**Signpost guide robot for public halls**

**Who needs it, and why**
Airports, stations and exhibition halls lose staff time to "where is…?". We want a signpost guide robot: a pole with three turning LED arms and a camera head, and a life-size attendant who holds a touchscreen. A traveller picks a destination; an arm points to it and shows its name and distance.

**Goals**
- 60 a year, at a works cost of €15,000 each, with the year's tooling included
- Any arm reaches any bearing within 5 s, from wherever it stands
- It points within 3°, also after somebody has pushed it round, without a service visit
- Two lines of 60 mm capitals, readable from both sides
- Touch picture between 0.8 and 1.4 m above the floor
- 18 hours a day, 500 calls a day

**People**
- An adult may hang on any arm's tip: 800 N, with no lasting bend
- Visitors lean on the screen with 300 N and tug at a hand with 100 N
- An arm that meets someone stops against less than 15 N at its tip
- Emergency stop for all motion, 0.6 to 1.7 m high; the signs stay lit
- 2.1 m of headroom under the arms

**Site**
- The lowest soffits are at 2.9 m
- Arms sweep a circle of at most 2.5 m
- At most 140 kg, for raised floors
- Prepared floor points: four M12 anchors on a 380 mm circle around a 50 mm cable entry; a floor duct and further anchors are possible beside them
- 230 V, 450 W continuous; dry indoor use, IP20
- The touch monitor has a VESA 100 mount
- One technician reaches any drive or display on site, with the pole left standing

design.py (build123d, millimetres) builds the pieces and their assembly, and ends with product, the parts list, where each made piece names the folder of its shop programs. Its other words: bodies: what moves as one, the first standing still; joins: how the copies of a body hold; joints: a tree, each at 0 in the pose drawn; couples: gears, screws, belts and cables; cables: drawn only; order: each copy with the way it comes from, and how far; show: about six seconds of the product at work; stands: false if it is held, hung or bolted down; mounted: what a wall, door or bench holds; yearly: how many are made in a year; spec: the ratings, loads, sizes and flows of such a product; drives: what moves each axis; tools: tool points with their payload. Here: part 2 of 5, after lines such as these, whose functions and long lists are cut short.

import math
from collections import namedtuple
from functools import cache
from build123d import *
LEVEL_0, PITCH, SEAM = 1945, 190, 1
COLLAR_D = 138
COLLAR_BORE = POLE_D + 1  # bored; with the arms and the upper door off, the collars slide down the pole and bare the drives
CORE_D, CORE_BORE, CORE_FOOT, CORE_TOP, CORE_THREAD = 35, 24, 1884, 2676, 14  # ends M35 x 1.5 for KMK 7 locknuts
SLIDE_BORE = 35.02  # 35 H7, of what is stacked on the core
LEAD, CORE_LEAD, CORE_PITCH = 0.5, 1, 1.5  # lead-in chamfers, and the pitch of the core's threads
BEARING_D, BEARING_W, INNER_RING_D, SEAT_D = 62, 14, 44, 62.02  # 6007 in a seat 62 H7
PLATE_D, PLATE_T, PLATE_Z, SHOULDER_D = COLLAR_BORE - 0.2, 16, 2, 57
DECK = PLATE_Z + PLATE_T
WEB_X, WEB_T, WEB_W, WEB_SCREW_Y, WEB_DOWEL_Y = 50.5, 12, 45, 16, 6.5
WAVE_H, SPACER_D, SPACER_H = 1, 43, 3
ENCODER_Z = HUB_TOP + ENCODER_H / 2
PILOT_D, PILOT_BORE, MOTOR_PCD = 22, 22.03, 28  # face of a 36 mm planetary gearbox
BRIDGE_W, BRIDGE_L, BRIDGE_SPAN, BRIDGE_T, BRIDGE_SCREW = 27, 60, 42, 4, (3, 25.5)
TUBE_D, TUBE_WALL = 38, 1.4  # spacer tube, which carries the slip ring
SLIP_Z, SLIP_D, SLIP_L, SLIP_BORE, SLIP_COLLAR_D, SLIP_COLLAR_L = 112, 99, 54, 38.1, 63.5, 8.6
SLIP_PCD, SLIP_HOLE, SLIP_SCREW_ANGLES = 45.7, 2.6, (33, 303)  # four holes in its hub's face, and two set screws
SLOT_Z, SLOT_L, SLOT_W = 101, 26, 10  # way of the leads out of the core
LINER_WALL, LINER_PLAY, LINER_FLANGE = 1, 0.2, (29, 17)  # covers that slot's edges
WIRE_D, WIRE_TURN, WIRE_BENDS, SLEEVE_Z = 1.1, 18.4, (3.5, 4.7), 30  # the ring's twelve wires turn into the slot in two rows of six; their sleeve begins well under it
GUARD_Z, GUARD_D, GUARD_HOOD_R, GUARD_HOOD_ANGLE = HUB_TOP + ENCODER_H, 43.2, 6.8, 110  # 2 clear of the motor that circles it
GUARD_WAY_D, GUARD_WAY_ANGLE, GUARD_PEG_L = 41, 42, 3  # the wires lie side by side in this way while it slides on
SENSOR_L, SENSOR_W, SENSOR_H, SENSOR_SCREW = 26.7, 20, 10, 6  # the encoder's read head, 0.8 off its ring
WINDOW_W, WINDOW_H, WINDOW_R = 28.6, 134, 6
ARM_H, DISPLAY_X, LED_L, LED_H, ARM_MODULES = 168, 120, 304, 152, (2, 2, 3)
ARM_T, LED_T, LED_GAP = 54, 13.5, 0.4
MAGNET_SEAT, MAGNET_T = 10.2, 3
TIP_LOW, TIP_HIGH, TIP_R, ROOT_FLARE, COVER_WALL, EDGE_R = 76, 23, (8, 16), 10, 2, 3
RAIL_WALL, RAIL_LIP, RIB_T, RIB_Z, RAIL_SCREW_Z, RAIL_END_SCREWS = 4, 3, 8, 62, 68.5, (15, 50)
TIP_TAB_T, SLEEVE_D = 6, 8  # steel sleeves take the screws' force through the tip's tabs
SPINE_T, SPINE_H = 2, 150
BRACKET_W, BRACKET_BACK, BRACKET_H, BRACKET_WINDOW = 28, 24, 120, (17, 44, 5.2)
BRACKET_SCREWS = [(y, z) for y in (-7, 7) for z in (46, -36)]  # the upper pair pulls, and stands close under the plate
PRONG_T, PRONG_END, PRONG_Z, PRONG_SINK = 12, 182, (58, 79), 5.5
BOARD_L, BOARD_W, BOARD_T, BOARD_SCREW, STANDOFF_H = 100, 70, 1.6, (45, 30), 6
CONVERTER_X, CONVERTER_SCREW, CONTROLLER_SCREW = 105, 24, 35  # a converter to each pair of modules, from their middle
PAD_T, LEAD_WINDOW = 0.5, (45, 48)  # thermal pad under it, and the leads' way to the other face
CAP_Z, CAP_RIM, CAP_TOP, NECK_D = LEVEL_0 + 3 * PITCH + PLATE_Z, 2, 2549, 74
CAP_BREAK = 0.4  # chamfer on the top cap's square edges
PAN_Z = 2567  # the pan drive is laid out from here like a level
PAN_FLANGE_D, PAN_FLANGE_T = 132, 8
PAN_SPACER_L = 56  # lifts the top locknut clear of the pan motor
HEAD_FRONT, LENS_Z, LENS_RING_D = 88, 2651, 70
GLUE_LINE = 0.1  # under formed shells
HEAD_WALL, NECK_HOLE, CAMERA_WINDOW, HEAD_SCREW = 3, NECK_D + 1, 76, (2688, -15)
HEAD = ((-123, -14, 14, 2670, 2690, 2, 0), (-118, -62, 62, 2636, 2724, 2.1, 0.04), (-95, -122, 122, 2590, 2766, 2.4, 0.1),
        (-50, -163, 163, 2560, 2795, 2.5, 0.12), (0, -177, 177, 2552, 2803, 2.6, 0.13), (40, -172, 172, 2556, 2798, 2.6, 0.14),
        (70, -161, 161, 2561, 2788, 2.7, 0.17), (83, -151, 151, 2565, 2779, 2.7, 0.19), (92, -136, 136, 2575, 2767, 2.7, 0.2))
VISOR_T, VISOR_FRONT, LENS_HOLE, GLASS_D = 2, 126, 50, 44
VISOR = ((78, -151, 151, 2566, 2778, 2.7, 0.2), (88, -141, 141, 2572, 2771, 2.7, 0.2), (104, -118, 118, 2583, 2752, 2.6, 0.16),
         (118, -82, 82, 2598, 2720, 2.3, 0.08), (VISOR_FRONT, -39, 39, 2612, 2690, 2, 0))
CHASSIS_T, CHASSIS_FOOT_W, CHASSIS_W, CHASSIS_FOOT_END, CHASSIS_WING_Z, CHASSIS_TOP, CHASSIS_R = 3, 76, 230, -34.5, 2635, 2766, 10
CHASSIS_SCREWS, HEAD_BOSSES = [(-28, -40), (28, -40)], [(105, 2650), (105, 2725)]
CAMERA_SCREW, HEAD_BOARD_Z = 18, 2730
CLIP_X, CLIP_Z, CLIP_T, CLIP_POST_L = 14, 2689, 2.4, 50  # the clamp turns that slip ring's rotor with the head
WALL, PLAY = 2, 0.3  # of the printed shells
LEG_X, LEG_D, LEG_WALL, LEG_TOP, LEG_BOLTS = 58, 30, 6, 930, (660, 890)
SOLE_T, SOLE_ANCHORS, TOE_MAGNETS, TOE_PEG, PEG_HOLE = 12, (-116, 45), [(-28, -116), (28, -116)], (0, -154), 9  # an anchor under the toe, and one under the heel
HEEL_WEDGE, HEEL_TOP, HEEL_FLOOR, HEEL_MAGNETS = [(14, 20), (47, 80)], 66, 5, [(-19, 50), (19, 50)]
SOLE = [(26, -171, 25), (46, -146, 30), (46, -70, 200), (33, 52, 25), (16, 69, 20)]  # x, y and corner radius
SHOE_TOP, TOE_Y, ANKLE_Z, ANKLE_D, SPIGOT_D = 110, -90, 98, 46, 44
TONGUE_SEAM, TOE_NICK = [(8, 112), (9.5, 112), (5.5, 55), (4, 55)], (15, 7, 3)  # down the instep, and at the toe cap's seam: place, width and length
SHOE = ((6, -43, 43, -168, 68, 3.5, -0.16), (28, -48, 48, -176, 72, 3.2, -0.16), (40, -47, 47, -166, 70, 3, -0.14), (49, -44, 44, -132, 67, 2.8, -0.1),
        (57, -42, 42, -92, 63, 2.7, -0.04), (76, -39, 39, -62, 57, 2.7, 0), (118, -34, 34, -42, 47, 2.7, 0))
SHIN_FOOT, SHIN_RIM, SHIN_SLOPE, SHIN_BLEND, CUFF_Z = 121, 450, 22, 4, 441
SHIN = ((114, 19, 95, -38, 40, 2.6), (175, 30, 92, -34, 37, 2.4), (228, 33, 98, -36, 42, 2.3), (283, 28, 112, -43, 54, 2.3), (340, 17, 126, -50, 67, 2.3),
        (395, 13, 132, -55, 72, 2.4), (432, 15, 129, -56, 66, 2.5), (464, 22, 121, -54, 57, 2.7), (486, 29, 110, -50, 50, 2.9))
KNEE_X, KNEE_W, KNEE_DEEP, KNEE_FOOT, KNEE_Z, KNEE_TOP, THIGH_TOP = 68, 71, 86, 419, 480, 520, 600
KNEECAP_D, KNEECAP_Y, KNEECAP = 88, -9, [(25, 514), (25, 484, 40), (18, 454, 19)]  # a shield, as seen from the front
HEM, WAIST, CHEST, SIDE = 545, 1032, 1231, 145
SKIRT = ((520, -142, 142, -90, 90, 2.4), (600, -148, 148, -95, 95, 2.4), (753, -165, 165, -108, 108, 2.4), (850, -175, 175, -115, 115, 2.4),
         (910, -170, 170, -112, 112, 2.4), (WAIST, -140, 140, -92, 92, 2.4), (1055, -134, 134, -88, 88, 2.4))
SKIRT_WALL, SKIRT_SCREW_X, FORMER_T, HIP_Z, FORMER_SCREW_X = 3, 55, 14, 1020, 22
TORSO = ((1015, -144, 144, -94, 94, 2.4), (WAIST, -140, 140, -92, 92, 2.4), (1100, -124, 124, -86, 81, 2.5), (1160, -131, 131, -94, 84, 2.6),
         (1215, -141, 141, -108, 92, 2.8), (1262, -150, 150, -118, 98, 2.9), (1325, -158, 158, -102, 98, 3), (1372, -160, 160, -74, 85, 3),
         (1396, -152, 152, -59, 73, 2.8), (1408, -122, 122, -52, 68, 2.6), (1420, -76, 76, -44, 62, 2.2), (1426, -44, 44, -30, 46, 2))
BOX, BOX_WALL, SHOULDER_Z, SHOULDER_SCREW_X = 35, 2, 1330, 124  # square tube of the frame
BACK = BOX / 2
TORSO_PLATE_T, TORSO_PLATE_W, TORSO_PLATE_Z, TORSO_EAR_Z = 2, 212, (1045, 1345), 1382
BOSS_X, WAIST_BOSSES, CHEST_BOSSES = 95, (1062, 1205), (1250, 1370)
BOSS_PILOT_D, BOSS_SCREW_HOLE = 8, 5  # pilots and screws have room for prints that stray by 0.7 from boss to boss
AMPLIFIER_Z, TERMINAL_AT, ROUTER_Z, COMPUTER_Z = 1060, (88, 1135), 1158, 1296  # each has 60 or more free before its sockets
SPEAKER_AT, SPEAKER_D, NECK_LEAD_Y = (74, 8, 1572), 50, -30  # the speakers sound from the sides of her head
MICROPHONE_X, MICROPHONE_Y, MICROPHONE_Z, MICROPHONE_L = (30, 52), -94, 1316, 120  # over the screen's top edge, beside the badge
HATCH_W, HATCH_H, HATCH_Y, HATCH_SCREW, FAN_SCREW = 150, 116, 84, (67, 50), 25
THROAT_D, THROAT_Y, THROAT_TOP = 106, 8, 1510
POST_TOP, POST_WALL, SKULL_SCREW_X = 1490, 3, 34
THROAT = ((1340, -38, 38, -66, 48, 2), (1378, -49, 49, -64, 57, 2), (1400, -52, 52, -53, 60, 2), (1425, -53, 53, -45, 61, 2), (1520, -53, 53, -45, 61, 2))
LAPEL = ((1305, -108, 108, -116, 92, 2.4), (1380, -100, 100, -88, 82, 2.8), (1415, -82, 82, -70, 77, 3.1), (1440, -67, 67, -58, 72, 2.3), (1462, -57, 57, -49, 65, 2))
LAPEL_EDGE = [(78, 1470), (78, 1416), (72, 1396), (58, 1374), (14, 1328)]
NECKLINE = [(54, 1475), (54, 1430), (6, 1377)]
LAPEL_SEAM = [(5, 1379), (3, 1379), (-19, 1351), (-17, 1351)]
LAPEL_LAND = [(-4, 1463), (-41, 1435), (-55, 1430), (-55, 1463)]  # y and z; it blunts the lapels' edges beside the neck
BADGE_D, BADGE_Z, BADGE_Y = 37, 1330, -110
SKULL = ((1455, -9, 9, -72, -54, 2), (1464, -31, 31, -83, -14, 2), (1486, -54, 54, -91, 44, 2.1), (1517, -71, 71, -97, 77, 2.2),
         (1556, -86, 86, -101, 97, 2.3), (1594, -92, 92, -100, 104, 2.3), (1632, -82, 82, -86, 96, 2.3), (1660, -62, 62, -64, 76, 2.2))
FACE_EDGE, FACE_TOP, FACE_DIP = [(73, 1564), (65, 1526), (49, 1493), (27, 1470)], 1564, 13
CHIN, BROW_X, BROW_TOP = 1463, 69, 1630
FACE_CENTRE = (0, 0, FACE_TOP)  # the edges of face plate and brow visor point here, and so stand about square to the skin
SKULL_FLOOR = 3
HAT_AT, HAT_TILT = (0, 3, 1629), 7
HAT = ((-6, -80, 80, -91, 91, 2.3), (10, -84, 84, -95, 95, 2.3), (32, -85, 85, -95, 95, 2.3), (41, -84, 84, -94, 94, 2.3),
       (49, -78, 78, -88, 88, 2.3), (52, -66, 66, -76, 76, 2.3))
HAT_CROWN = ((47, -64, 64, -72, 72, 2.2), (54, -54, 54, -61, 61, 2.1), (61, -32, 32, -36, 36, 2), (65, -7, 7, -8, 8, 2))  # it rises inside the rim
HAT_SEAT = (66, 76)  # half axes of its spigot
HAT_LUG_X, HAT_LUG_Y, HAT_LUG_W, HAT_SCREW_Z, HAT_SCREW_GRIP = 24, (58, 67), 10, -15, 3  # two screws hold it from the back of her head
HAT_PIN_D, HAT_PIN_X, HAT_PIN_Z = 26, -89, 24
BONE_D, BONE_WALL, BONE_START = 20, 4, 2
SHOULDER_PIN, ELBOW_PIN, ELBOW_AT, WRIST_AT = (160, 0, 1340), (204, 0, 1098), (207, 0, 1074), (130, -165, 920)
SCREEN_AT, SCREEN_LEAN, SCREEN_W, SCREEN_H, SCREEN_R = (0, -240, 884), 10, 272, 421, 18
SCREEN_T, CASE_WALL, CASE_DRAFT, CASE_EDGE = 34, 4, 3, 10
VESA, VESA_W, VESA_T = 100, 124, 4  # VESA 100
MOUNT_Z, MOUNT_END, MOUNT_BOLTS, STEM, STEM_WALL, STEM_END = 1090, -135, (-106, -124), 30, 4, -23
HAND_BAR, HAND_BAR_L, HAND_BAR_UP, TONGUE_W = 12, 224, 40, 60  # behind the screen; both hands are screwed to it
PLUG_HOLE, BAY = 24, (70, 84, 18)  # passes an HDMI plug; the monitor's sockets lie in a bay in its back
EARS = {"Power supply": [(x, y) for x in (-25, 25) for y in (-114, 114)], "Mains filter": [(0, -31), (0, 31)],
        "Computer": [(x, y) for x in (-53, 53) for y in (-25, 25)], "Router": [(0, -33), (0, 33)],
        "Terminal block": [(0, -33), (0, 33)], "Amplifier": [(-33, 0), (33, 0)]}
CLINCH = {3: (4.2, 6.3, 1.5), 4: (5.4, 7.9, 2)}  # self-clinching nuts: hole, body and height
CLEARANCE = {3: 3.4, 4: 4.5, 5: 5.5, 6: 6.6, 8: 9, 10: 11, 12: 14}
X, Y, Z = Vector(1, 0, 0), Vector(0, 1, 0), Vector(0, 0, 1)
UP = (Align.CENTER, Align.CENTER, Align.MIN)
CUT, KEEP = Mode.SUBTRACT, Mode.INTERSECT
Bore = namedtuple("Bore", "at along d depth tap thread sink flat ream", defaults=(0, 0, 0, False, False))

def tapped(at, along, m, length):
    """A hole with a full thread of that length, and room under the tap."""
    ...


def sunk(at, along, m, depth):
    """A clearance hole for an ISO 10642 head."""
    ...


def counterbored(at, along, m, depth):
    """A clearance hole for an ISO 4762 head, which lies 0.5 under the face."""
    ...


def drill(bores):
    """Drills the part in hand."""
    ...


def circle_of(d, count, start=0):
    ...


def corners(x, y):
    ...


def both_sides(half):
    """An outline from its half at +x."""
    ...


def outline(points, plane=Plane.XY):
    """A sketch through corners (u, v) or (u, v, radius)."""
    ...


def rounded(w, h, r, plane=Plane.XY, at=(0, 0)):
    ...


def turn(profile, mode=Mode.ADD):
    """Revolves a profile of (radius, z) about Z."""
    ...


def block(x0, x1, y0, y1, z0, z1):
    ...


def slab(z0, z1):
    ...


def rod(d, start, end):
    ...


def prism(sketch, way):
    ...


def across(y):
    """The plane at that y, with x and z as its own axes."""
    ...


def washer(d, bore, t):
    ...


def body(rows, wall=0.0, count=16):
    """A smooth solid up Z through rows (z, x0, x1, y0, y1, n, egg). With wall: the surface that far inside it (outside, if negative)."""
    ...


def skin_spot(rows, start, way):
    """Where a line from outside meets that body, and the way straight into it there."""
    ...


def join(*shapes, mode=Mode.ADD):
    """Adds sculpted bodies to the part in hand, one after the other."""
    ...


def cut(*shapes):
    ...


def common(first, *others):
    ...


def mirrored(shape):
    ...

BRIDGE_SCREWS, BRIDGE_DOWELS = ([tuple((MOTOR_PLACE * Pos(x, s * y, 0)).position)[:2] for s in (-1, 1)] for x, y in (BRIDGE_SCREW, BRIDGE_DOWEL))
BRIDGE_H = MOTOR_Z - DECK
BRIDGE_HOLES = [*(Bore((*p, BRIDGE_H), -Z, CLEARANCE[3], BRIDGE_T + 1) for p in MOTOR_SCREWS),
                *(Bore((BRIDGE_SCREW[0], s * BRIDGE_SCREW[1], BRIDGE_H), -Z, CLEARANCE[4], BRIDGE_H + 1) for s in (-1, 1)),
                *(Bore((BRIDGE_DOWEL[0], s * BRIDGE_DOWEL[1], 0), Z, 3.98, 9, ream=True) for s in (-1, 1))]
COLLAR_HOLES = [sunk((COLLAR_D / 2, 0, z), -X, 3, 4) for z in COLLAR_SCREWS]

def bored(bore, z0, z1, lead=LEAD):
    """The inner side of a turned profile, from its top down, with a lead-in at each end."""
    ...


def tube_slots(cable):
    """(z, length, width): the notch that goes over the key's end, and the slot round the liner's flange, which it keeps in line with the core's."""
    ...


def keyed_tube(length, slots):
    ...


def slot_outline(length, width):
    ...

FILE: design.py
def make_slot_liner():
    """In the level's heights. Its flange lies on the core, flush in the spacer tube, and the lead guard keeps it there."""
    body_size, way_size = ([size - 2 * inset for size in (SLOT_L, SLOT_W)] for inset in (LINER_PLAY, LINER_PLAY + LINER_WALL))
    flange, neck, way = (slot_outline(*size) for size in (LINER_FLANGE, body_size, way_size))
    with BuildPart() as part:
        extrude(flange, TUBE_D / 2)
        Cylinder(CORE_D / 2, PITCH, align=UP, mode=CUT)
        extrude(neck, TUBE_D / 2)
        add(washer(TUBE_D, CORE_BORE, PITCH), mode=KEEP)
        extrude(way, TUBE_D / 2, mode=CUT)
    return part.part


def sector(angle):
    """The upright plane on which an arc of that angle about +y begins."""
    return Plane.XZ.rotated((0, 0, 90 - angle / 2))


def make_lead_guard():
    """In the level's heights. It stands on the encoder's ring, is pegged to the slip ring's hub, and shuts that ring's wires off from the motor."""
    bore = TUBE_D / 2 + PLAY
    with BuildPart() as part:
        with BuildSketch(sector(GUARD_HOOD_ANGLE)):
            with Locations((WIRE_TURN, SLIP_Z)):
                Circle(GUARD_HOOD_R)
        revolve(axis=Axis.Z, revolution_arc=GUARD_HOOD_ANGLE)
        add(slab(SLIP_Z, PITCH), mode=CUT)
        add(rod(GUARD_D, (0, 0, GUARD_Z), (0, 0, SLIP_Z)))
        turn([(0, GUARD_Z), (0, SLIP_Z), *bored(2 * bore, GUARD_Z, SLIP_Z)], CUT)
        revolve(outline([(TUBE_D / 4, GUARD_Z), (GUARD_WAY_D / 2, GUARD_Z), (GUARD_WAY_D / 2, SLIP_Z), (TUBE_D / 4, SLIP_Z)], sector(GUARD_WAY_ANGLE)), Axis.Z, GUARD_WAY_ANGLE, mode=CUT)
        half = 3 * WIRE_D + 0.5
        add(rod(2 * WIRE_BENDS[1] + WIRE_D + 0.4, (-half, WIRE_TURN, SLIP_Z), (half, WIRE_TURN, SLIP_Z)), mode=CUT)
        add([rod(SLIP_HOLE - 0.2, (*p, SLIP_Z), (*p, SLIP_Z + GUARD_PEG_L)) for p in circle_of(SLIP_PCD, 4, 45)[:2]])
    return part.part


def make_motor_bridge():
    with BuildPart() as part:
        Box(BRIDGE_W, BRIDGE_L, BRIDGE_H, align=UP)
        Box(BRIDGE_W, BRIDGE_SPAN, BRIDGE_H - BRIDGE_T, align=UP, mode=CUT)
        Hole(PILOT_BORE / 2)
        drill(BRIDGE_HOLES)
    return part.part


def make_collar():
    half = (PITCH - SEAM) / 2
    with BuildPart() as part:
        turn([(COLLAR_D / 2 - LEAD, -half), (COLLAR_D / 2, LEAD - half), (COLLAR_D / 2, half - LEAD), (COLLAR_D / 2 - LEAD, half), *bored(COLLAR_BORE, -half, half)])
        extrude(rounded(WINDOW_W, WINDOW_H, WINDOW_R, Plane.YZ), COLLAR_D, mode=CUT)
        drill(COLLAR_HOLES)
    return part.part


# ================================================================ arms
BRACKET_X = WEB_X + WEB_T
BRACKET = [(BRACKET_X, BRACKET_H / 2), (72, BRACKET_H / 2, 6), (86, PRONG_Z[1], 6), (PRONG_END, PRONG_Z[1], 2), (PRONG_END, PRONG_Z[0], 2),
           (BRACKET_X + BRACKET_BACK, PRONG_Z[0], 6)]  # upper half
PRONG_Y = -SPINE_T / 2 - PRONG_T
PRONG_SCREWS = [(DISPLAY_X + x, s * RAIL_SCREW_Z) for x in RAIL_END_SCREWS for s in (-1, 1)]
PRONG_HOLES = [b for x, z in PRONG_SCREWS for b in counterbored((x, PRONG_Y, z), Y, 5, PRONG_T + 1)]
BRACKET_HOLES = [Bore((BRACKET_X, y, z), X, CLEARANCE[6], BRACKET_BACK + 1) for y, z in BRACKET_SCREWS]
RAIL_EDGE = LED_H / 2 + 0.2
RAIL_SECTION = [(-ARM_T / 2, ARM_H / 2, EDGE_R), (-ARM_T / 2, RAIL_EDGE, 0.5), (RAIL_LIP - ARM_T / 2, RAIL_EDGE, 0.5), (RAIL_LIP - ARM_T / 2, ARM_H / 2 - RAIL_WALL, 1),
                (SPINE_T / 2, ARM_H / 2 - RAIL_WALL, 1), (SPINE_T / 2, RIB_Z, 1), (SPINE_T / 2 + RIB_T, RIB_Z, 1), (SPINE_T / 2 + RIB_T, ARM_H / 2 - RAIL_WALL, 2),
                (ARM_T / 2 - RAIL_LIP, ARM_H / 2 - RAIL_WALL, 1), (ARM_T / 2 - RAIL_LIP, RAIL_EDGE, 0.5), (ARM_T / 2, RAIL_EDGE, 0.5), (ARM_T / 2, ARM_H / 2, EDGE_R)]
STANDOFF_HOLE = 4.2  # for a self-clinching M3 standoff
CONTROLLER_X = 1.5 * LED_L


def converters(modules):
    return [(k + 0.5) * LED_L + CONVERTER_X for k in range(modules)]


def spine_unit_screws(modules):
    return [(x + s * span, 0) for x, span in ((CONTROLLER_X, CONTROLLER_SCREW), *((x, CONVERTER_SCREW) for x in converters(modules))) for s in (-1, 1)]


def rail_screws(modules):
    """Places along a rail, alike from both ends."""
    length = modules * LED_L
    return [*RAIL_END_SCREWS, *(k * LED_L for k in range(1, modules)), *(length - x for x in RAIL_END_SCREWS[::-1])]


def rail_holes(modules):
    return [tapped((x, SPINE_T / 2, RAIL_SCREW_Z), Y, 5, RIB_T + 1.7) for x in rail_screws(modules)]


def spine_windows(modules):
    """(x, z, width, height): they lighten the plate and pass the leads to the other face. Over and under each converter it stays whole, and takes the heat to both rails."""
    for_leads = [((k + 0.5) * LED_L + LEAD_WINDOW[0], LEAD_WINDOW[1], 40, 18) for k in range(modules)]
    return [(LED_L / 2 - 80, 0, 36, 96), (CONTROLLER_X - 20, -45, 140, 22), *for_leads, *((k * LED_L, 0, 24, 96) for k in range(1, modules)),
            *(((k + 0.5) * LED_L - 46, 0, 120, 100) for k in range(2, modules))]


def rail(modules):
    with BuildPart() as part:
        extrude(outline(RAIL_SECTION, Plane.YZ), modules * LED_L)
        drill(rail_holes(modules))
    return part.part


def spine(modules):
    """Flat, with the arm's height along y."""
    with BuildPart() as part:
        with BuildSketch():
            Rectangle(modules * LED_L, SPINE_H, align=(Align.MIN, Align.CENTER))
            for x, y, w, h in spine_windows(modules):
                with Locations((x, y)):
                    RectangleRounded(w, h, 8, mode=CUT)
            with Locations(*((x, s * RAIL_SCREW_Z) for x in rail_screws(modules) for s in (-1, 1))):
                Circle(CLEARANCE[5] / 2, mode=CUT)
            with Locations(*((LED_L / 2 + x, y) for x, y in corners(*BOARD_SCREW))):
                Circle(STANDOFF_HOLE / 2, mode=CUT)
            with Locations(*spine_unit_screws(modules)):
                Circle(CLEARANCE[3] / 2, mode=CUT)
        extrude(amount=SPINE_T)
    return part.part


def make_short_rail():
    return rail(ARM_MODULES[0])


def make_long_rail():
    return rail(ARM_MODULES[2])


def make_short_spine():
    return spine(ARM_MODULES[0])


def make_long_spine():
    return spine(ARM_MODULES[2])


def bracket_outline():
    return outline([*BRACKET, *((p[0], -p[1], *p[2:]) for p in BRACKET[::-1])], across(PRONG_Y))


def bracket_window():
    """It passes the arm's plug."""
    return rounded(*BRACKET_WINDOW, Plane.YZ.offset(BRACKET_X))


def make_arm_bracket():
    with BuildPart() as part:
        extrude(bracket_outline(), BRACKET_W / 2 - PRONG_Y, Y)
        add(block(BRACKET_X + BRACKET_BACK, PRONG_END, -SPINE_T / 2, BRACKET_W, -ARM_H, ARM_H), mode=CUT)
        extrude(bracket_window(), BRACKET_BACK, mode=CUT)
        drill(PRONG_HOLES + BRACKET_HOLES)
    return part.part


def make_root_cover():
    """It flares into the collar, above, below and at both sides."""
    r, top, side, end, w = COLLAR_D / 2 + 0.1, ARM_H / 2, ARM_T / 2, DISPLAY_X - 0.1, COVER_WALL
    with BuildPart() as part:
        flare = [(r, top + ROOT_FLARE), (r + 1.2, top + ROOT_FLARE), (r + 9, top, 22), (end + 10, top)]
        turn([*flare, *((p[0], -p[1], *p[2:]) for p in flare[::-1])])
        plan = [(56, side + 3), (62, side + 6), (71, side, 25), (end, side)]  # the flare ends in a land of 1
        extrude(outline([*plan, *((p[0], -p[1], *p[2:]) for p in plan[::-1])]), PITCH, both=True, mode=KEEP)
        add(block(50, end - w, w - side, side - w, w - top, top - w), mode=CUT)
        add(block(50, DISPLAY_X, PRONG_Y - 0.2, 0.2 - SPINE_T / 2, -PRONG_Z[1] - 0.2, PRONG_Z[1] + 0.2), mode=CUT)
        extrude(rounded(36, 60, 8, Plane.YZ), DISPLAY_X, mode=CUT)
    return part.part


def make_arm_tip():
    top, side, w, y = ARM_H / 2, ARM_T / 2, COVER_WALL, -SPINE_T / 2
    with BuildPart() as part:
        extrude(outline([(0, -top), (TIP_LOW, -top, TIP_R[0]), (TIP_HIGH, top, TIP_R[1]), (0, top)], Plane.XZ), side, both=True)
        fillet([e for e in part.edges() if abs(abs(e.center().Y) - side) < 0.01 and e.center().X > 1], EDGE_R)
        extrude(outline([(0, w - top), (TIP_LOW - 4, w - top, 5), (TIP_HIGH - 2, top - w, 13), (0, top - w)], Plane.XZ), side - w, both=True, mode=CUT)
        for s in (-1, 1):
            low, high = sorted((s * (RAIL_SCREW_Z - 9), s * (RAIL_SCREW_Z + 9)))
            add(block(-RAIL_END_SCREWS[0] - 9, 1, y - TIP_TAB_T, y, low, high))
            add(block(0, 12, w - side - 1, y, min(low, s * (top - 1)), max(high, s * (top - 1))))
        drill([Bore((-RAIL_END_SCREWS[0], y, s * RAIL_SCREW_Z), -Y, SLEEVE_D + 0.4, PRONG_T) for s in (-1, 1)])
    return part.part


def make_drive_board():
    with BuildPart() as part:
        with BuildSketch():
            Rectangle(BOARD_L, BOARD_W)
            with Locations(*corners(*BOARD_SCREW)):
                Circle(1.6, mode=CUT)
        extrude(amount=BOARD_T)
    return part.part


# ================================================================ camera head
PAN_DECK = PAN_Z + DECK
PAN_H = 2 * BEARING_W + SPACER_H + 3
PAN_HOLES = [*(tapped((*p, 0), -Z, 4, PAN_FLANGE_T + 1.5) for p in BRIDGE_SCREWS + CHASSIS_SCREWS),
             *(Bore((*p, 0), -Z, 4.02, PAN_FLANGE_T + 1.5, ream=True) for p in BRIDGE_DOWELS)]
CHASSIS_CUTS = [*((s * x, z, 4.5) for x, z in HEAD_BOSSES for s in (-1, 1)), *((s * SENSOR_SCREW, PAN_Z + ENCODER_Z, CLEARANCE[3]) for s in (-1, 1)),
                *((s * CAMERA_SCREW, LENS_Z, CLEARANCE[3]) for s in (-1, 1)), *((x, HEAD_BOARD_Z + z, STANDOFF_HOLE) for x, z in corners(*BOARD_SCREW)),
                *((s * 76, 2695, 30) for s in (-1, 1)), (CLIP_X, CLIP_Z, CLEARANCE[3])]  # x, z and diameter
VISOR_HOLES = [Bore((0, LENS_Z, VISOR_FRONT), -Z, LENS_HOLE, VISOR_T + 2, flat=True)]
LENS_FLANGE_T, LENS_BARREL_L, LENS_BORE, GLASS_T = 4, 6, 40, 2


def cap_profile():
    top, r, foot, c = CAP_TOP - CAP_Z, COLLAR_D / 2, SEAM / 2 - PLATE_Z, CAP_BREAK
    boss = PAN_Z + PLATE_Z - SPACER_H - BEARING_W - CAP_Z
    return [(COLLAR_BORE / 2, 0), (COLLAR_BORE / 2, foot + c), (COLLAR_BORE / 2 + c, foot), (r - c, foot), (r, foot + c), (r, CAP_RIM), (NECK_D / 2, top),
            (SPACER_D / 2, top), (SPACER_D / 2, boss - c), (SPACER_D / 2 - c, boss), *bored(SLIDE_BORE, 0, boss)]


def make_top_cap():
    with BuildPart() as part:
        turn(cap_profile())
    return part.part


def pan_profile():
    """Its barrel is the head's neck. z = 0 is the face that carries the drive; retaining compound holds both bearings."""
    r, seat, upper = NECK_D / 2, SEAT_D / 2, PLATE_Z - DECK
    return [(seat + LEAD, -PAN_H), (r - LEAD, -PAN_H), (r, LEAD - PAN_H), (r, -PAN_FLANGE_T), (PAN_FLANGE_D / 2, -PAN_FLANGE_T), (PAN_FLANGE_D / 2, 0),
            (seat + LEAD, 0), (seat, -LEAD), (seat, upper), (SHOULDER_D / 2, upper), (SHOULDER_D / 2, upper - SPACER_H), (seat, upper - SPACER_H), (seat, LEAD - PAN_H)]


def make_pan_housing():
    with BuildPart() as part:
        turn(pan_profile())
        drill(PAN_HOLES)
    return part.part


def make_pan_spacer():
    return keyed_tube(PAN_SPACER_L, tube_slots(False))


def make_head_chassis():
    t, face, half = CHASSIS_T, -WEB_X, CHASSIS_FOOT_W / 2
    with BuildPart() as part:
        angle = [(CHASSIS_FOOT_END, PAN_DECK), (CHASSIS_FOOT_END, PAN_DECK + t), (face, PAN_DECK + t, t), (face, CHASSIS_WING_Z), (face - t, CHASSIS_WING_Z), (face - t, PAN_DECK, 2 * t)]
        extrude(outline(angle, Plane.YZ), half, both=True)
        extrude(rounded(CHASSIS_W, CHASSIS_TOP - CHASSIS_WING_Z, CHASSIS_R, across(face), (0, (CHASSIS_TOP + CHASSIS_WING_Z) / 2)), t)
        drill([*(Bore((x, face, z), -Y, d, 3) for x, z, d in CHASSIS_CUTS), *(Bore((*p, PAN_DECK + t), -Z, CLEARANCE[4], 3) for p in CHASSIS_SCREWS)])
    return part.part


def head_shell(z0, z1):
    """Drawn as it is formed: its front toward +z."""
    with BuildPart() as part:
        join(common(body(HEAD), block(-200, 200, 2500, 2900, z0, z1)))
        cut(common(body(HEAD, HEAD_WALL), block(-200, 200, 2500, 2900, -200, HEAD_FRONT - HEAD_WALL)), rod(NECK_HOLE, (0, 2540, 0), (0, 2570, 0)))
    return part.part


def head_holes():
    """The back shell's two screws."""
    point, way = skin_spot(HEAD, (300, *HEAD_SCREW), (-1, 0, 0))
    return [Bore((s * point.X, point.Y, point.Z), Vector(s * way.X, way.Y, way.Z), 3.8, 4 * HEAD_WALL, sink=7) for s in (-1, 1)]


def camera_window():
    return rounded(CAMERA_WINDOW, CAMERA_WINDOW, 12, Plane.XY.offset(HEAD_FRONT), (0, LENS_Z))


def make_front_head_shell():
    with BuildPart() as part:
        join(head_shell(0.1, HEAD_FRONT))
        extrude(camera_window(), -HEAD_WALL, mode=CUT, clean=False)
    return part.part


def make_back_head_shell():
    with BuildPart() as part:
        join(head_shell(-200, -0.1))
        drill(head_holes())
    return part.part


@cache
def make_left_cheek():
    """It is glued into the front shell, is screwed on from behind the chassis, and holds the back shell. Drawn the same way round as they are."""
    (x, low), (_, high), screw, face = *HEAD_BOSSES, head_holes()[1], WEB_X + CHASSIS_T
    with BuildPart() as room:
        join(body(HEAD, HEAD_WALL + 3))
        cut(*(block(x - 9, 200, z - 5, z + 5, face, face + 17) for z in (low, high)), rod(11, screw.at, Vector(screw.at) + screw.along * 20))
    with BuildPart() as part:
        join(common(body(HEAD, HEAD_WALL + GLUE_LINE), block(x - 8, 200, low - 8, high + 8, HEAD_SCREW[1] - 10, face + 16)))
        cut(room.part)
        drill([*(Bore((x, z, face), Z, 3.3, 14, flat=True) for z in (low, high)), Bore(screw.at, screw.along, 2.6, 17, flat=True)])
    return part.part


def make_right_cheek():
    return mirrored(make_left_cheek())


def make_visor():
    """Drawn as it is formed: its front upward."""
    with BuildPart() as part:
        join(common(body(VISOR), block(-200, 200, 2500, 2900, HEAD_FRONT, 200)))
        cut(common(body(VISOR, VISOR_T), block(-200, 200, 2500, 2900, 0, VISOR_FRONT - VISOR_T)))
        drill(VISOR_HOLES)
    return part.part


def lens_profile():
    r, barrel = LENS_RING_D / 2, LENS_HOLE / 2 - 0.1
    return [(LENS_BORE / 2, -LENS_BARREL_L), (barrel - LEAD, -LENS_BARREL_L), (barrel, LEAD - LENS_BARREL_L), (barrel, 0), (r, 0), (r, 1.5), (r - 5, LENS_FLANGE_T),
            (GLASS_D / 2 + 2, LENS_FLANGE_T), (GLASS_D / 2 + 0.1, LENS_FLANGE_T - 1), (GLASS_D / 2 + 0.1, 0), (LENS_BORE / 2, 0)]


def make_lens_ring():
    with BuildPart() as part:
        turn(lens_profile())
    return part.part


# ================================================================ attendant: steel frame
UPRIGHT_FOOT, UPRIGHT_TOP = THIGH_TOP + FORMER_T, SHOULDER_Z - BOX / 2
BAR_L, SHOULDER_BAR_L = 2 * LEG_X - BOX, 2 * (SIDE - WALL - 1)
LEG_Y, STEM_X = BACK - BOX_WALL - LEG_D / 2, BACK - BOX_WALL - STEM / 2  # each is screwed against one wall of its socket
LEG_FOOT, LEAD_Z, LEAD_HOLE, GROMMET_HOLE, SPEAKER_LEAD, MICROPHONE_LEAD = 3, 1112, 20, 16, (-90, 1105), (90, 1280)
GROMMETS = [(LEG_X, LEAD_Z), MICROPHONE_LEAD, SPEAKER_LEAD]
SOLE_HOLES = [*(sunk((0, y, SOLE_T), -Z, 10, SOLE_T + 1) for y in SOLE_ANCHORS), Bore((*TOE_PEG, SOLE_T), -Z, PEG_HOLE, SOLE_T + 1)]
LEG_HOLES = [tapped((0, LEG_D / 2, z), -Y, 6, LEG_WALL + 2.5) for z in LEG_BOLTS]
UPRIGHT_HOLES = [*(Bore((0, BACK, z), -Y, CLEARANCE[6], BOX_WALL + 1) for z in LEG_BOLTS), Bore((0, BACK, LEAD_Z), -Y, LEAD_HOLE, BOX_WALL + 1)]

HIP_BAR_HOLES = [Bore((s * FORMER_SCREW_X, 0, -BACK), Z, 3.4, BOX_WALL + 1) for s in (-1, 1)]
CHEST_BAR_HOLES = [Bore((0, BACK, 0), -Y, PLUG_HOLE + 0.5, BOX + 1)]
SHOULDER_BAR_HOLES = [Bore((s * SHOULDER_SCREW_X, BACK, 0), -Y, CLEARANCE[5], BOX_WALL + 1) for s in (-1, 1)]
SOCKET_HOLES = [Bore((BACK, y, 0), -X, CLEARANCE[4], BOX_WALL + 1) for y in MOUNT_BOLTS]
STEM_HOLES = [tapped((STEM / 2, y, 0), -X, 4, STEM_WALL + 2) for y in MOUNT_BOLTS]
HAND_BAR_HOLES = [tapped((s * HAND_BAR_L / 2, 0, 0), -s * X, 5, 13) for s in (-1, 1)]
TORSO_UNITS = {"Amplifier": (0, AMPLIFIER_Z), "Terminal block": TERMINAL_AT, "Router": (0, ROUTER_Z)}
TORSO_NUTS = [(x + u, z + v) for name, (x, z) in TORSO_UNITS.items() for u, v in EARS[name]]
COMPUTER_POSTS = [(x, COMPUTER_Z + y) for x, y in EARS["Computer"]]
SCREEN = Plane(SCREEN_AT, X, (0, -math.cos(math.radians(SCREEN_LEAN)), math.sin(math.radians(SCREEN_LEAN)))).location * Pos(0, SCREEN_H / 2, 0)
VESA_PLACE = SCREEN * Pos(0, 0, -SCREEN_T - VESA_T)
STEM_START = VESA_PLACE.position.Y + (MOUNT_Z - VESA_PLACE.position.Z) * math.tan(math.radians(SCREEN_LEAN))
STEM_UP = (MOUNT_Z - VESA_PLACE.position.Z) / math.cos(math.radians(SCREEN_LEAN))  # the stem's axis, over the screen's middle
HAND_BAR_PLACE = VESA_PLACE * Pos(0, HAND_BAR_UP - SCREEN_H / 2, -HAND_BAR / 2)


def box_tube(size, plane, length, bores=(), wall=BOX_WALL):
    with BuildPart() as part:
        with BuildSketch(plane):
            RectangleRounded(size, size, 1.5 * wall)
            RectangleRounded(size - 2 * wall, size - 2 * wall, wall / 2, mode=CUT)
        extrude(amount=length)
        drill(bores)
    return part.part


def make_sole_plate():
    with BuildPart() as part:
        extrude(outline(both_sides(SOLE)), SOLE_T)
        Hole((LEG_D + 0.4) / 2)
        drill(SOLE_HOLES)
    return part.part


def make_leg_tube():
    with BuildPart() as part:
        with Locations((0, 0, LEG_FOOT)):
            add(washer(LEG_D, LEG_D - 2 * LEG_WALL, LEG_TOP - LEG_FOOT))
        drill(LEG_HOLES)
    return part.part


def make_upright():
    return box_tube(BOX, Plane.XY.offset(UPRIGHT_FOOT), UPRIGHT_TOP - UPRIGHT_FOOT, UPRIGHT_HOLES)


def make_hip_bar():
    return box_tube(BOX, Plane.YZ.offset(-BAR_L / 2), BAR_L, HIP_BAR_HOLES)


def make_chest_bar():
    return box_tube(BOX, Plane.YZ.offset(-BAR_L / 2), BAR_L, CHEST_BAR_HOLES)


def make_shoulder_bar():
    return box_tube(BOX, Plane.YZ.offset(-SHOULDER_BAR_L / 2), SHOULDER_BAR_L, SHOULDER_BAR_HOLES)


def make_screen_socket():
    return box_tube(BOX, across(-BACK), -MOUNT_END - BACK, SOCKET_HOLES)


def make_screen_stem():
    with BuildPart() as part:
        add(box_tube(STEM, across(STEM_END), STEM_END - STEM_START + 10, STEM_HOLES, STEM_WALL))
        split(bisect_by=Plane((0, STEM_START, 0), z_dir=Plane(SCREEN).z_dir), keep=Keep.BOTTOM)
    return part.part


def make_neck_post():
    return washer(LEG_D, LEG_D - 2 * POST_WALL, POST_TOP - SHOULDER_Z - BOX / 2)


def make_torso_plate():
    """Flat, with the figure's height along y."""
    half, (low, high) = TORSO_PLATE_W / 2, TORSO_PLATE_Z
    with BuildPart() as part:
        with BuildSketch():
            add(outline(both_sides([(half, low, 8), (half, TORSO_EAR_Z, 8), (half - 24, TORSO_EAR_Z, 8), (half - 36, high, 8)])))
            with Locations(*((s * BOSS_X, z) for s in (-1, 1) for z in WAIST_BOSSES + CHEST_BOSSES)):
                Circle(CLEARANCE[BOSS_PILOT_D] / 2, mode=CUT)
            with Locations(*TORSO_NUTS, *COMPUTER_POSTS):
                Circle(CLINCH[3][0] / 2, mode=CUT)
            with Locations(*GROMMETS):
                Circle(GROMMET_HOLE / 2, mode=CUT)
            with Locations((0, MOUNT_Z)):
                Circle(PLUG_HOLE / 2, mode=CUT)
        extrude(amount=TORSO_PLATE_T)
    return part.part


def make_vesa_plate():
    """Its tongue reaches down to the hand bar."""
    half, tongue, end = VESA_W / 2, TONGUE_W / 2, HAND_BAR_UP - SCREEN_H / 2 - HAND_BAR
    with BuildPart() as part:
        with BuildSketch():
            add(outline(both_sides([(tongue, end, 4), (tongue, -half, 10), (half, -half, 10), (half, half, 10)])))
            with Locations((0, STEM_UP)):
                Circle(PLUG_HOLE / 2, mode=CUT)
            with Locations(*corners(VESA / 2, VESA / 2)):
                Circle(CLEARANCE[4] / 2, mode=CUT)
        extrude(amount=VESA_T)
    return part.part


def make_hand_bar():
    with BuildPart() as part:
        Box(HAND_BAR_L, HAND_BAR, HAND_BAR)
        drill(HAND_BAR_HOLES)
    return part.part


# ================================================================ attendant: legs; shoes and ankles from the axis of the leg tube, shins and knees from the figure's middle
LEG_BORE = LEG_D + 2 * PLAY
LUG_X = (26, 33)  # inner and outer face of the ankle's lugs


@cache
def shoe_shell():
    with BuildPart() as part:
        join(common(body(SHOE), slab(SOLE_T, SHOE_TOP)))
        join(common(body(SHOE, -2.5), block(-14, 14, TOE_Y + 4, -20, 56, SHOE_TOP - 0.5)))
        cut(common(body(SHOE, WALL), slab(0, SHOE_TOP - 4)))
    return part.part


def heel_wedge(inset):
    return prism(outline(both_sides([(x - inset, y) for x, y in HEEL_WEDGE])), (HEEL_TOP - inset) * Z)


def make_shoe():
    x, w, long = TOE_NICK
    with BuildPart() as seams:
        join(*(prism(outline([(s * u, v) for u, v in TONGUE_SEAM], across(-25)), -80 * Y) for s in (-1, 1)))
        cut(body(SHOE, -1.3))
    with BuildPart() as part:
        join(common(shoe_shell(), block(-60, 60, TOE_Y + 0.2, 100, 0, 200)))
        cut(*seams.part.solids(), *(block(s * x - w / 2, s * x + w / 2, TOE_Y, TOE_Y + long, 40, 80) for s in (-1, 1)))
        cut(rod(SPIGOT_D + 2 * PLAY, (0, 0, 100), (0, 0, 130)), block(-7, 7, -70, -36, SHOE_TOP - 7, 130), heel_wedge(0))
        notch = [(-ANKLE_D / 2 - PLAY, 130), (-ANKLE_D / 2 - PLAY, ANKLE_Z - ANKLE_D / 2 - PLAY, ANKLE_D / 2), (ANKLE_D / 2 + PLAY, ANKLE_Z - ANKLE_D / 2 - PLAY, ANKLE_D / 2), (ANKLE_D / 2 + PLAY, 130)]
        cut(*(prism(outline(notch, Plane.YZ.offset(s * (LUG_X[0] - PLAY))), s * 30 * X) for s in (-1, 1)))
    return part.part


def make_toe_cap():
    """It lifts off its magnets to reach the front anchor; its peg takes a kick."""
    with BuildPart() as part:
        join(common(shoe_shell(), block(-60, 60, -200, TOE_Y - 0.2, 0, 200)))
        join(*(common(body(SHOE, WALL / 2), rod(15, (*p, SOLE_T), (*p, 80))) for p in (*TOE_MAGNETS, TOE_PEG)))
        join(rod(PEG_HOLE - 2 * PLAY, (*TOE_PEG, SOLE_T - 6), (*TOE_PEG, SOLE_T + 1)))
        drill([Bore((*p, SOLE_T), Z, MAGNET_SEAT, MAGNET_T, flat=True) for p in TOE_MAGNETS])
    return part.part


def make_heel_cap():
    """It is drawn back off its magnets to reach the rear anchor; a kick only wedges it into the shoe."""
    with BuildPart() as room:
        join(common(body(SHOE, WALL), slab(SOLE_T + HEEL_FLOOR, 100)))
    with BuildPart() as part:
        join(common(body(SHOE), heel_wedge(0.2), block(-60, 60, HEEL_MAGNETS[0][1] - 9, 100, SOLE_T, 100)))
        cut(room.part)
        drill([Bore((*p, SOLE_T), Z, MAGNET_SEAT, MAGNET_T, flat=True) for p in HEEL_MAGNETS])
    return part.part


def make_ankle():
    with BuildPart() as part:
        extrude(rounded(64, 74, 24, Plane.XY.offset(SHOE_TOP)), SHIN_FOOT - SHOE_TOP)
        add(rod(SPIGOT_D, (0, 0, SHOE_TOP - 8), (0, 0, SHIN_FOOT + 8)))
        add(block(-6.7, 6.7, -42, -36.3, SHOE_TOP - 6.7, SHOE_TOP + 4))
        add([rod(ANKLE_D - 0.2, (s * LUG_X[0], 0, ANKLE_Z), (s * LUG_X[1], 0, ANKLE_Z)) for s in (-1, 1)])
        add(rod(LEG_BORE, (0, 0, 0), (0, 0, 2 * SHIN_FOOT)), mode=CUT)
        drill([Bore((s * LUG_X[1], 0, ANKLE_Z), -s * X, 10.3, 4.5, flat=True) for s in (-1, 1)])
    return part.part


def make_ankle_cap():
    with BuildPart() as part:
        turn([(0, -4), (4.5, -4), (5, -3.5), (5, 0), (21, 0), (21, 9, 5), (0, 9)])
    return part.part


def knee_section(grow=0.0, z=KNEE_FOOT):
    return rounded(KNEE_W + 2 * grow, KNEE_DEEP + 2 * grow, 24 + grow, Plane.XY.offset(z), (KNEE_X, 0))


SHIN_TOP = Plane((0, 0, SHIN_RIM), z_dir=(0, -math.sin(math.radians(SHIN_SLOPE)), math.cos(math.radians(SHIN_SLOPE))))


@cache
def shin_body():
    """Cut aslant under the knee, with a blend round its rim."""
    with BuildPart() as part:
        join(common(body(SHIN), SHIN_TOP * slab(-500, 0)))
        fillet(part.faces().filter_by(GeomType.PLANE).sort_by(Axis.Z)[-1].edges(), SHIN_BLEND)
    return part.part


@cache
def make_left_shin():
    with BuildPart() as room:
        join(common(body(SHIN, WALL), slab(SHIN_FOOT + 4, CUFF_Z - 3), SHIN_TOP * slab(-500, -3)))
        cut(prism(knee_section(PLAY + WALL, KNEE_FOOT - 3), 100 * Z))
    with BuildPart() as part:
        join(common(shin_body(), slab(SHIN_FOOT, 600)))
        join(common(body(SHIN, -2), block(LEG_X - 7, LEG_X + 7, -90, 0, SHIN_FOOT + 2, 422)))
        cut(block(0, 200, -1, 100, CUFF_Z, 600), room.part, prism(knee_section(PLAY), 100 * Z))
        cut(rod(SPIGOT_D + 2 * PLAY, (LEG_X, 0, 100), (LEG_X, 0, SHIN_FOOT + 9)), rod(LEG_BORE, (LEG_X, 0, 400), (LEG_X, 0, 500)))
    return part.part


@cache
def make_left_calf_cuff():
    # The shin's top behind the knee is a piece of its own, to fit the printer
    with BuildPart() as part:
        join(common(shin_body(), block(0, 200, -0.9, 100, CUFF_Z, 600)))
        cut(prism(knee_section(PLAY), 100 * Z))
    return part.part


def make_right_shin():
    return mirrored(make_left_shin())


def make_right_calf_cuff():
    return mirrored(make_left_calf_cuff())


@cache
def make_left_knee():
    with BuildPart() as kneecap:
        add(rod(KNEECAP_D, (0, KNEECAP_Y, KNEE_Z), (2 * KNEE_X, KNEECAP_Y, KNEE_Z)))
        extrude(outline([(KNEE_X + p[0], *p[1:]) for p in both_sides(KNEECAP)], across(KNEECAP_Y)), KNEECAP_D, mode=KEEP)
        fillet([e for e in kneecap.faces().sort_by(Axis.Y)[0].edges() if e.center().Z < KNEECAP[0][1] - 1], 6)
    with BuildPart() as part:
        extrude(knee_section(), KNEE_TOP - KNEE_FOOT)
        fillet(part.edges().group_by(Axis.Z)[-1], 5)
        extrude(knee_section(-5.5, KNEE_TOP), THIGH_TOP - KNEE_TOP)
        add(kneecap.part)
        extrude(knee_section(-WALL, KNEE_FOOT + 3), KNEE_TOP - KNEE_FOOT - 7, mode=CUT)
        extrude(knee_section(-5.5 - WALL, KNEE_TOP - 5), THIGH_TOP - KNEE_TOP + 2, mode=CUT)
        add(rod(LEG_BORE, (LEG_X, 0, 400), (LEG_X, 0, 620)), mode=CUT)
    return part.part


def make_right_knee():
    return mirrored(make_left_knee())


# ================================================================ attendant: skirt and torso
HIP_FORMER_Z = HIP_Z - BOX / 2 - FORMER_T
SKIRT_SCREW_Z = (THIGH_TOP + FORMER_T / 2, HIP_FORMER_Z + FORMER_T / 2)


def skirt_holes(heights=SKIRT_SCREW_Z):
    """The back half's screws, on the half at -y."""
    spots = [skin_spot(SKIRT, (s * SKIRT_SCREW_X, -200, z), (0, 1, 0)) for z in heights for s in (-1, 1)]
    return [Bore(tuple(point), way, 3.8, 4 * SKIRT_WALL) for point, way in spots]


def round_the_back(bore):
    """That hole, turned half round the figure."""
    (x, y, z), way = bore.at, bore.along
    return bore._replace(at=(-x, -y, z), along=Vector(-way.X, -way.Y, way.Z))


@cache
def make_front_skirt():
    with BuildPart() as part:
        join(common(body(SKIRT), block(-200, 200, -200, -0.1, HEM, WAIST - 0.2)))
        cut(body(SKIRT, SKIRT_WALL))
    return part.part


def make_back_skirt():
    """Formed on the front half's tool, and drawn the same way round."""
    with BuildPart() as part:
        join(make_front_skirt())
        cut(*(rod(b.d, Vector(b.at) - b.along, Vector(b.at) + b.along * b.depth) for b in skirt_holes()))
    return part.part


def former(z, screw_z):
    """A bulkhead that follows the skirt's inside, open for the cooling air."""
    with BuildPart() as part:
        join(common(body(SKIRT, SKIRT_WALL + GLUE_LINE), slab(z, z + FORMER_T)))
        cut(*(prism(rounded(62, 40, 14, Plane.XY.offset(z - 1), at), (FORMER_T + 2) * Z) for at in corners(42, 46)))
        cut(*(prism(rounded(36, 64, 14, Plane.XY.offset(z - 1), (s * 108, 0)), (FORMER_T + 2) * Z) for s in (-1, 1)))
        drill([round_the_back(b)._replace(d=2.6, depth=17, flat=True) for b in skirt_holes([screw_z])])
    return part.part


def make_hem_former():
    with BuildPart() as part:
        join(former(THIGH_TOP, SKIRT_SCREW_Z[0]))
        cut(*(rod(LEG_BORE, (s * LEG_X, LEG_Y, HEM), (s * LEG_X, LEG_Y, WAIST)) for s in (-1, 1)))
    return part.part


def make_hip_former():
    half = BOX / 2 + PLAY
    with BuildPart() as part:
        join(former(HIP_FORMER_Z, SKIRT_SCREW_Z[1]))
        cut(*(block(s * LEG_X - half, s * LEG_X + half, -half, half, HEM, WAIST) for s in (-1, 1)))
        drill([Bore((s * FORMER_SCREW_X, 0, HIP_FORMER_Z), Z, CLEARANCE[4], FORMER_T + 1) for s in (-1, 1)])
    return part.part


def torso_half(side, z0, z1, bosses, pads=(), trim=()):
    """The front (-1) or back (1) shell between two heights. Its bosses meet on the torso plate, where a pilot locates them."""
    near, far = sorted((side * 0.1, side * 200))
    plate = BACK + TORSO_PLATE_T
    spots = [(s * BOSS_X, z) for s in (-1, 1) for z in bosses]
    with BuildPart() as room:
        join(common(body(TORSO, WALL, 28), block(WALL - SIDE, SIDE - WALL, near - 1, far + 1, z0 - 1, z1 + 1)))
        add([*(rod(13, (x, -150, z), (x, 5, z)) if side < 0 else rod(15, (x, plate, z), (x, 150, z)) for x, z in spots), *pads], mode=CUT, clean=False)
    with BuildPart() as part:
        join(common(body(TORSO, 0, 28), block(-SIDE, SIDE, near, far, z0, z1)), *trim)
        cut(room.part)
        if side < 0:
            add([rod(d, (x, -1, z), (x, end, z)) for x, z in spots for d, end in ((12, BACK), (BOSS_PILOT_D, plate + 2))], clean=False)
            drill([Bore((x, plate + 2, z), -Y, 3.3, 18, flat=True) for x, z in spots])
        else:
            drill([b for x, z in spots for b in (Bore((x, plate, z), Y, CLEARANCE[BOSS_PILOT_D], 2.3, flat=True), Bore((x, plate, z), Y, BOSS_SCREW_HOLE, 8),
                                                   Bore((x, 150, z), -Y, 10, 150 - plate - 7.2, flat=True))])
    return part.part


def make_front_waist():
    half = BOX / 2 + 1
    with BuildPart() as part:
        join(torso_half(-1, WAIST, CHEST - 0.2, WAIST_BOSSES))
        cut(block(-half, half, -150, -40, MOUNT_Z - half, MOUNT_Z + half))
    return part.part


def make_back_waist():
    """It comes off alone, and bares the plugs of computer, router and amplifier."""
    return torso_half(1, WAIST, CHEST - 0.2, WAIST_BOSSES)


def chest(side, pads):
    """With half of each epaulette, the neck's opening and the holes for the shoulders."""
    strap = [(80, 1410), (80, 1430, 3), (SIDE - 3, 1412, 3), (SIDE - 3, 1394)]
    straps = [prism(outline([(s * p[0], *p[1:]) for p in strap], across(side * 0.1)), side * 22 * Y) for s in (-1, 1)]
    half = BOX / 2 - BOX_WALL + 0.3
    with BuildPart() as part:
        join(torso_half(side, CHEST, 1450, CHEST_BOSSES, pads, straps))
        cut(rod(THROAT_D + 2, (0, THROAT_Y, 1385), (0, THROAT_Y, 1460)), block(-200, 200, -half, half, SHOULDER_Z - half, SHOULDER_Z + half))
    return part.part


def make_front_chest():
    with BuildPart() as part:
        join(chest(-1, [block(-MICROPHONE_L / 2 - 4, MICROPHONE_L / 2 + 4, -150, MICROPHONE_Y, MICROPHONE_Z - 9, MICROPHONE_Z + 9)]))
        cut(prism(outline(both_sides([(56, 1460), (56, 1427), (8, 1372)]), across(1)), -120 * Y))
        drill([Bore((s * x, MICROPHONE_Y, MICROPHONE_Z), -Y, 2, 20) for x in MICROPHONE_X for s in (-1, 1)])
    return part.part


def hatch_outline(grow, y):
    return rounded(HATCH_W + 2 * grow, HATCH_H + 2 * grow, 10, across(y), (0, COMPUTER_Z))


def make_back_chest():
    with BuildPart() as part:
        join(chest(1, [prism(hatch_outline(4, HATCH_Y - 7), 60 * Y)]))
        cut(prism(hatch_outline(PLAY, HATCH_Y), 40 * Y), prism(hatch_outline(-13, 60), 40 * Y))
        drill([Bore((x, HATCH_Y, COMPUTER_Z + z), -Y, 4, 8) for x, z in corners(*HATCH_SCREW)])
    return part.part


def make_back_hatch():
    with BuildPart() as part:
        join(common(body(TORSO, 0, 28), prism(hatch_outline(0, HATCH_Y), 40 * Y)))
        add([prism(rounded(w, 4, 1.9, across(HATCH_Y - 1), (0, COMPUTER_Z + z)), 30 * Y) for z, w in zip(range(-24, 25, 8), (26, 42, 52, 54, 52, 42, 26))], mode=CUT, clean=False)
        drill([b for x, z in corners(*HATCH_SCREW) for b in (Bore((x, HATCH_Y, COMPUTER_Z + z), Y, CLEARANCE[3], 4), Bore((x, HATCH_Y + 33, COMPUTER_Z + z), -Y, 6.6, 30, flat=True))])
        drill([Bore((x, HATCH_Y, COMPUTER_Z + z), Y, 2.7, 9, flat=True) for x, z in corners(FAN_SCREW, FAN_SCREW)[::2]])
    return part.part


# ================================================================ attendant: neck and head
HAT_PLANE = Plane(HAT_AT, X, (0, -math.sin(math.radians(HAT_TILT)), math.cos(math.radians(HAT_TILT))))
SKULL_SCREWS = [(s * SKULL_SCREW_X, THROAT_Y) for s in (-1, 1)]
HAT_SCREWS = [(s * HAT_LUG_X, HAT_LUG_Y[1], HAT_SCREW_Z) for s in (-1, 1)]  # on its lugs' faces, in the cap's own frame


def make_neck():
    foot = SHOULDER_Z + BOX / 2
    with BuildPart() as part:
        join(common(body(THROAT), slab(foot, THROAT_TOP)), prism(rounded(44, 7, 3, across(-30), (0, 1441)), -17 * Y))
        cut(common(body(THROAT, WALL), slab(foot + 3, THROAT_TOP - 3)))
        join(rod(LEG_D + 7, (0, 0, POST_TOP - 20), (0, 0, THROAT_TOP - 2)), *(rod(11, (*p, THROAT_TOP - 17), (*p, THROAT_TOP - 2)) for p in SKULL_SCREWS))
        cut(rod(LEG_BORE, (0, 0, foot - 1), (0, 0, POST_TOP + 1)), rod(LEG_D + 14, (0, 0, foot - 1), (0, 0, foot + 8)))  # clear of the post's weld
        drill([*(Bore((*p, THROAT_TOP), -Z, 3.3, 15) for p in SKULL_SCREWS), Bore((0, -40, foot), Z, 12, 5), Bore((0, 0, THROAT_TOP), -Z, 20, 22),
               Bore((0, NECK_LEAD_Y, THROAT_TOP), -Z, 12, 4)])
    return part.part


def collar_piece(*stock):
    with BuildPart() as part:
        join(*stock)
        cut(body(TORSO, -0.15, 28), rod(THROAT_D + 2, (0, THROAT_Y, 1380), (0, THROAT_Y, 1480)))
        cut(prism(outline(both_sides(NECKLINE), across(THROAT_Y)), -150 * Y))
    return part.part


def make_shirt_collar():
    """The lapels, which come off with the front of the chest."""
    lapels = common(body(LAPEL), prism(outline(both_sides(LAPEL_EDGE), across(-0.1)), -150 * Y))
    with BuildPart() as part:
        join(collar_piece(lapels, rod(BADGE_D - 8, (0, BADGE_Y, BADGE_Z), (0, -90, BADGE_Z))))
        cut(prism(outline(LAPEL_SEAM, across(-40)), -100 * Y), prism(outline(LAPEL_LAND, Plane.YZ.offset(-SIDE)), 2 * SIDE * X))
        drill([Bore((0, BADGE_Y, BADGE_Z), Y, 8.3, 3, flat=True)])
    return part.part


def make_collar_band():
    # The collar behind the neck comes off with the back of the chest
    return collar_piece(common(body(LAPEL), block(-78, 78, 0.1, 120, 1406, 1470)))


def make_badge():
    r = BADGE_D / 2
    with BuildPart() as part:
        turn([(0, -2.5), (4, -2.5), (4, 0), (r, 0), (r, 6, 3), (r - 6, 6), (r - 7, 4.5), (r - 8, 4.5), (r - 9, 5.5), (0, 5.5)])
    return part.part


def face_window(upper, grow):
    """What the brow visor (upper) or the face plate covers: its outline from the front, laid on the skull, and tapered toward the head's middle."""
    x = FACE_EDGE[0][0] + grow
    seam = FACE_TOP + (-grow if upper else grow)
    with BuildLine(across(-200)) as window:
        ThreePointArc((-x, seam), (0, seam - FACE_DIP), (x, seam))
        if upper:
            Polyline((x, seam), (BROW_X + grow, BROW_TOP), (-BROW_X - grow, BROW_TOP), (-x, seam))
        else:
            half = [(x, seam), *((u + grow, v - grow / 2) for u, v in FACE_EDGE[1:])]
            Spline(*half, (0, CHIN - grow), *((-u, v) for u, v in half[::-1]))
    centre, steps = Vector(FACE_CENTRE), 16
    rays = [[skin_spot(SKULL, tuple(edge @ (k / steps)), tuple(Y))[0] - centre for k in range(steps + 1)] for edge in window.edges()]
    return Solid.make_loft([Wire([Edge.make_spline([centre + ray * (y / ray.Y) for ray in edge]) for edge in rays]) for y in (-30, -110)], ruled=True)


def make_skull():
    x, y, z = SPEAKER_AT
    with BuildPart() as rebate:
        join(face_window(True, 0.2), face_window(False, 0.2))
        cut(body(SKULL, 1.5))
    with BuildPart() as room:
        join(common(body(SKULL, 3), HAT_PLANE * slab(-250, -3), slab(CHIN + 14, 1700)))
        cut(rod(THROAT_D + 5, (0, THROAT_Y, 1440), (0, THROAT_Y, THROAT_TOP + SKULL_FLOOR)))
        cut(*(rod(SPEAKER_D + 6, (s * (x - 4), y, z), (s * 120, y, z)) for s in (-1, 1)))
        cut(*(HAT_PLANE * rod(11, (u, v + 0.1, w), (u, v + 60, w)) for u, v, w in HAT_SCREWS))
    with BuildPart() as part:
        join(common(body(SKULL), HAT_PLANE * slab(-250, 0)))
        cut(room.part, rebate.part)
        cut(rod(THROAT_D + 2 * PLAY, (0, THROAT_Y, 1440), (0, THROAT_Y, THROAT_TOP)))
        with BuildSketch(HAT_PLANE.offset(1)):
            Ellipse(*(r + PLAY for r in HAT_SEAT))
        extrude(amount=-6, mode=CUT, clean=False)
        cut(*(HAT_PLANE * rod(d, (u, v + start, w), (u, v + 60, w)) for u, v, w in HAT_SCREWS for d, start in ((CLEARANCE[3], 0), (6.6, HAT_SCREW_GRIP))))
        drill([*(Bore((*p, THROAT_TOP), Z, 4.5, 6) for p in SKULL_SCREWS), Bore((0, 0, THROAT_TOP), Z, 20, 6), Bore((0, NECK_LEAD_Y, THROAT_TOP), Z, 12, 6)])
        for s in (-1, 1):
            drill([Bore((s * (x - 4), y, z), s * X, SPEAKER_D + 0.4, 4, flat=True)])
            drill([Bore((s * x, y, z), s * X, SPEAKER_D - 6, 3, flat=True)])
            drill([Bore((s * (x + 3), y + u, z + v), s * X, 4, 20) for u, v in [(0, 0), *circle_of(16, 6), *circle_of(32, 10)]])
    return part.part


def mask(upper):
    with BuildPart() as part:
        join(common(body(SKULL, -0.4), face_window(upper, -0.15), HAT_PLANE * slab(-250, -0.3)))
        cut(body(SKULL, 1.4))
    return part.part


def make_face_plate():
    return mask(False)


def make_brow_visor():
    return mask(True)


def make_cap():
    with BuildPart() as part:
        join(common(body(HAT), slab(0, 100)), rod(HAT_PIN_D, (HAT_PIN_X, 0, HAT_PIN_Z), (HAT_PIN_X + 12, 0, HAT_PIN_Z)), body(HAT_CROWN, 0, 8))
        cut(common(body(HAT, WALL), slab(WALL, 100)), body(HAT_CROWN, WALL, 8))
        with BuildSketch(Plane.XY.offset(1)):
            Ellipse(*HAT_SEAT)
        extrude(amount=-8, clean=False)
        with BuildSketch(Plane.XY.offset(4)):
            Ellipse(*(r - WALL for r in HAT_SEAT))
        extrude(amount=-12, mode=CUT, clean=False)
        for x, y, z in HAT_SCREWS:
            lug = [(HAT_LUG_Y[0], WALL), (HAT_LUG_Y[0], z - 6), (y, z - 6), (y, -6), (y + 1, -5), (y + 1, 0), (y + 7, 0), (y + 7, WALL)]
            extrude(outline(lug, Plane.YZ.offset(x)), HAT_LUG_W / 2, both=True, clean=False)
        drill([Bore(p, -Y, 4, 7.5, flat=True) for p in HAT_SCREWS])
    return part.part


# ================================================================ attendant: arms and screen
BONE_WAY = (Vector(ELBOW_PIN) - Vector(SHOULDER_PIN)).normalized()
BONE_L = round((Vector(ELBOW_PIN) - Vector(SHOULDER_PIN)).length)
FOREARM_WAY = (Vector(WRIST_AT) - Vector(ELBOW_AT)).normalized()
BONE_BORE = BONE_D + 0.3
CASE_HOLES = [Bore((0, STEM_UP, SCREEN_T), -Z, PLUG_HOLE, CASE_WALL + 1), *(Bore((*p, SCREEN_T), -Z, CLEARANCE[4], CASE_WALL + 1) for p in corners(VESA / 2, VESA / 2))]


def along_forearm(s):
    return Vector(ELBOW_AT) + FOREARM_WAY * s


def upper_bone(d):
    return rod(d, SHOULDER_PIN, Vector(SHOULDER_PIN) + BONE_WAY * BONE_L)


def forearm_bone(d):
    return rod(d, along_forearm(BONE_START), along_forearm(BONE_START + BONE_L))
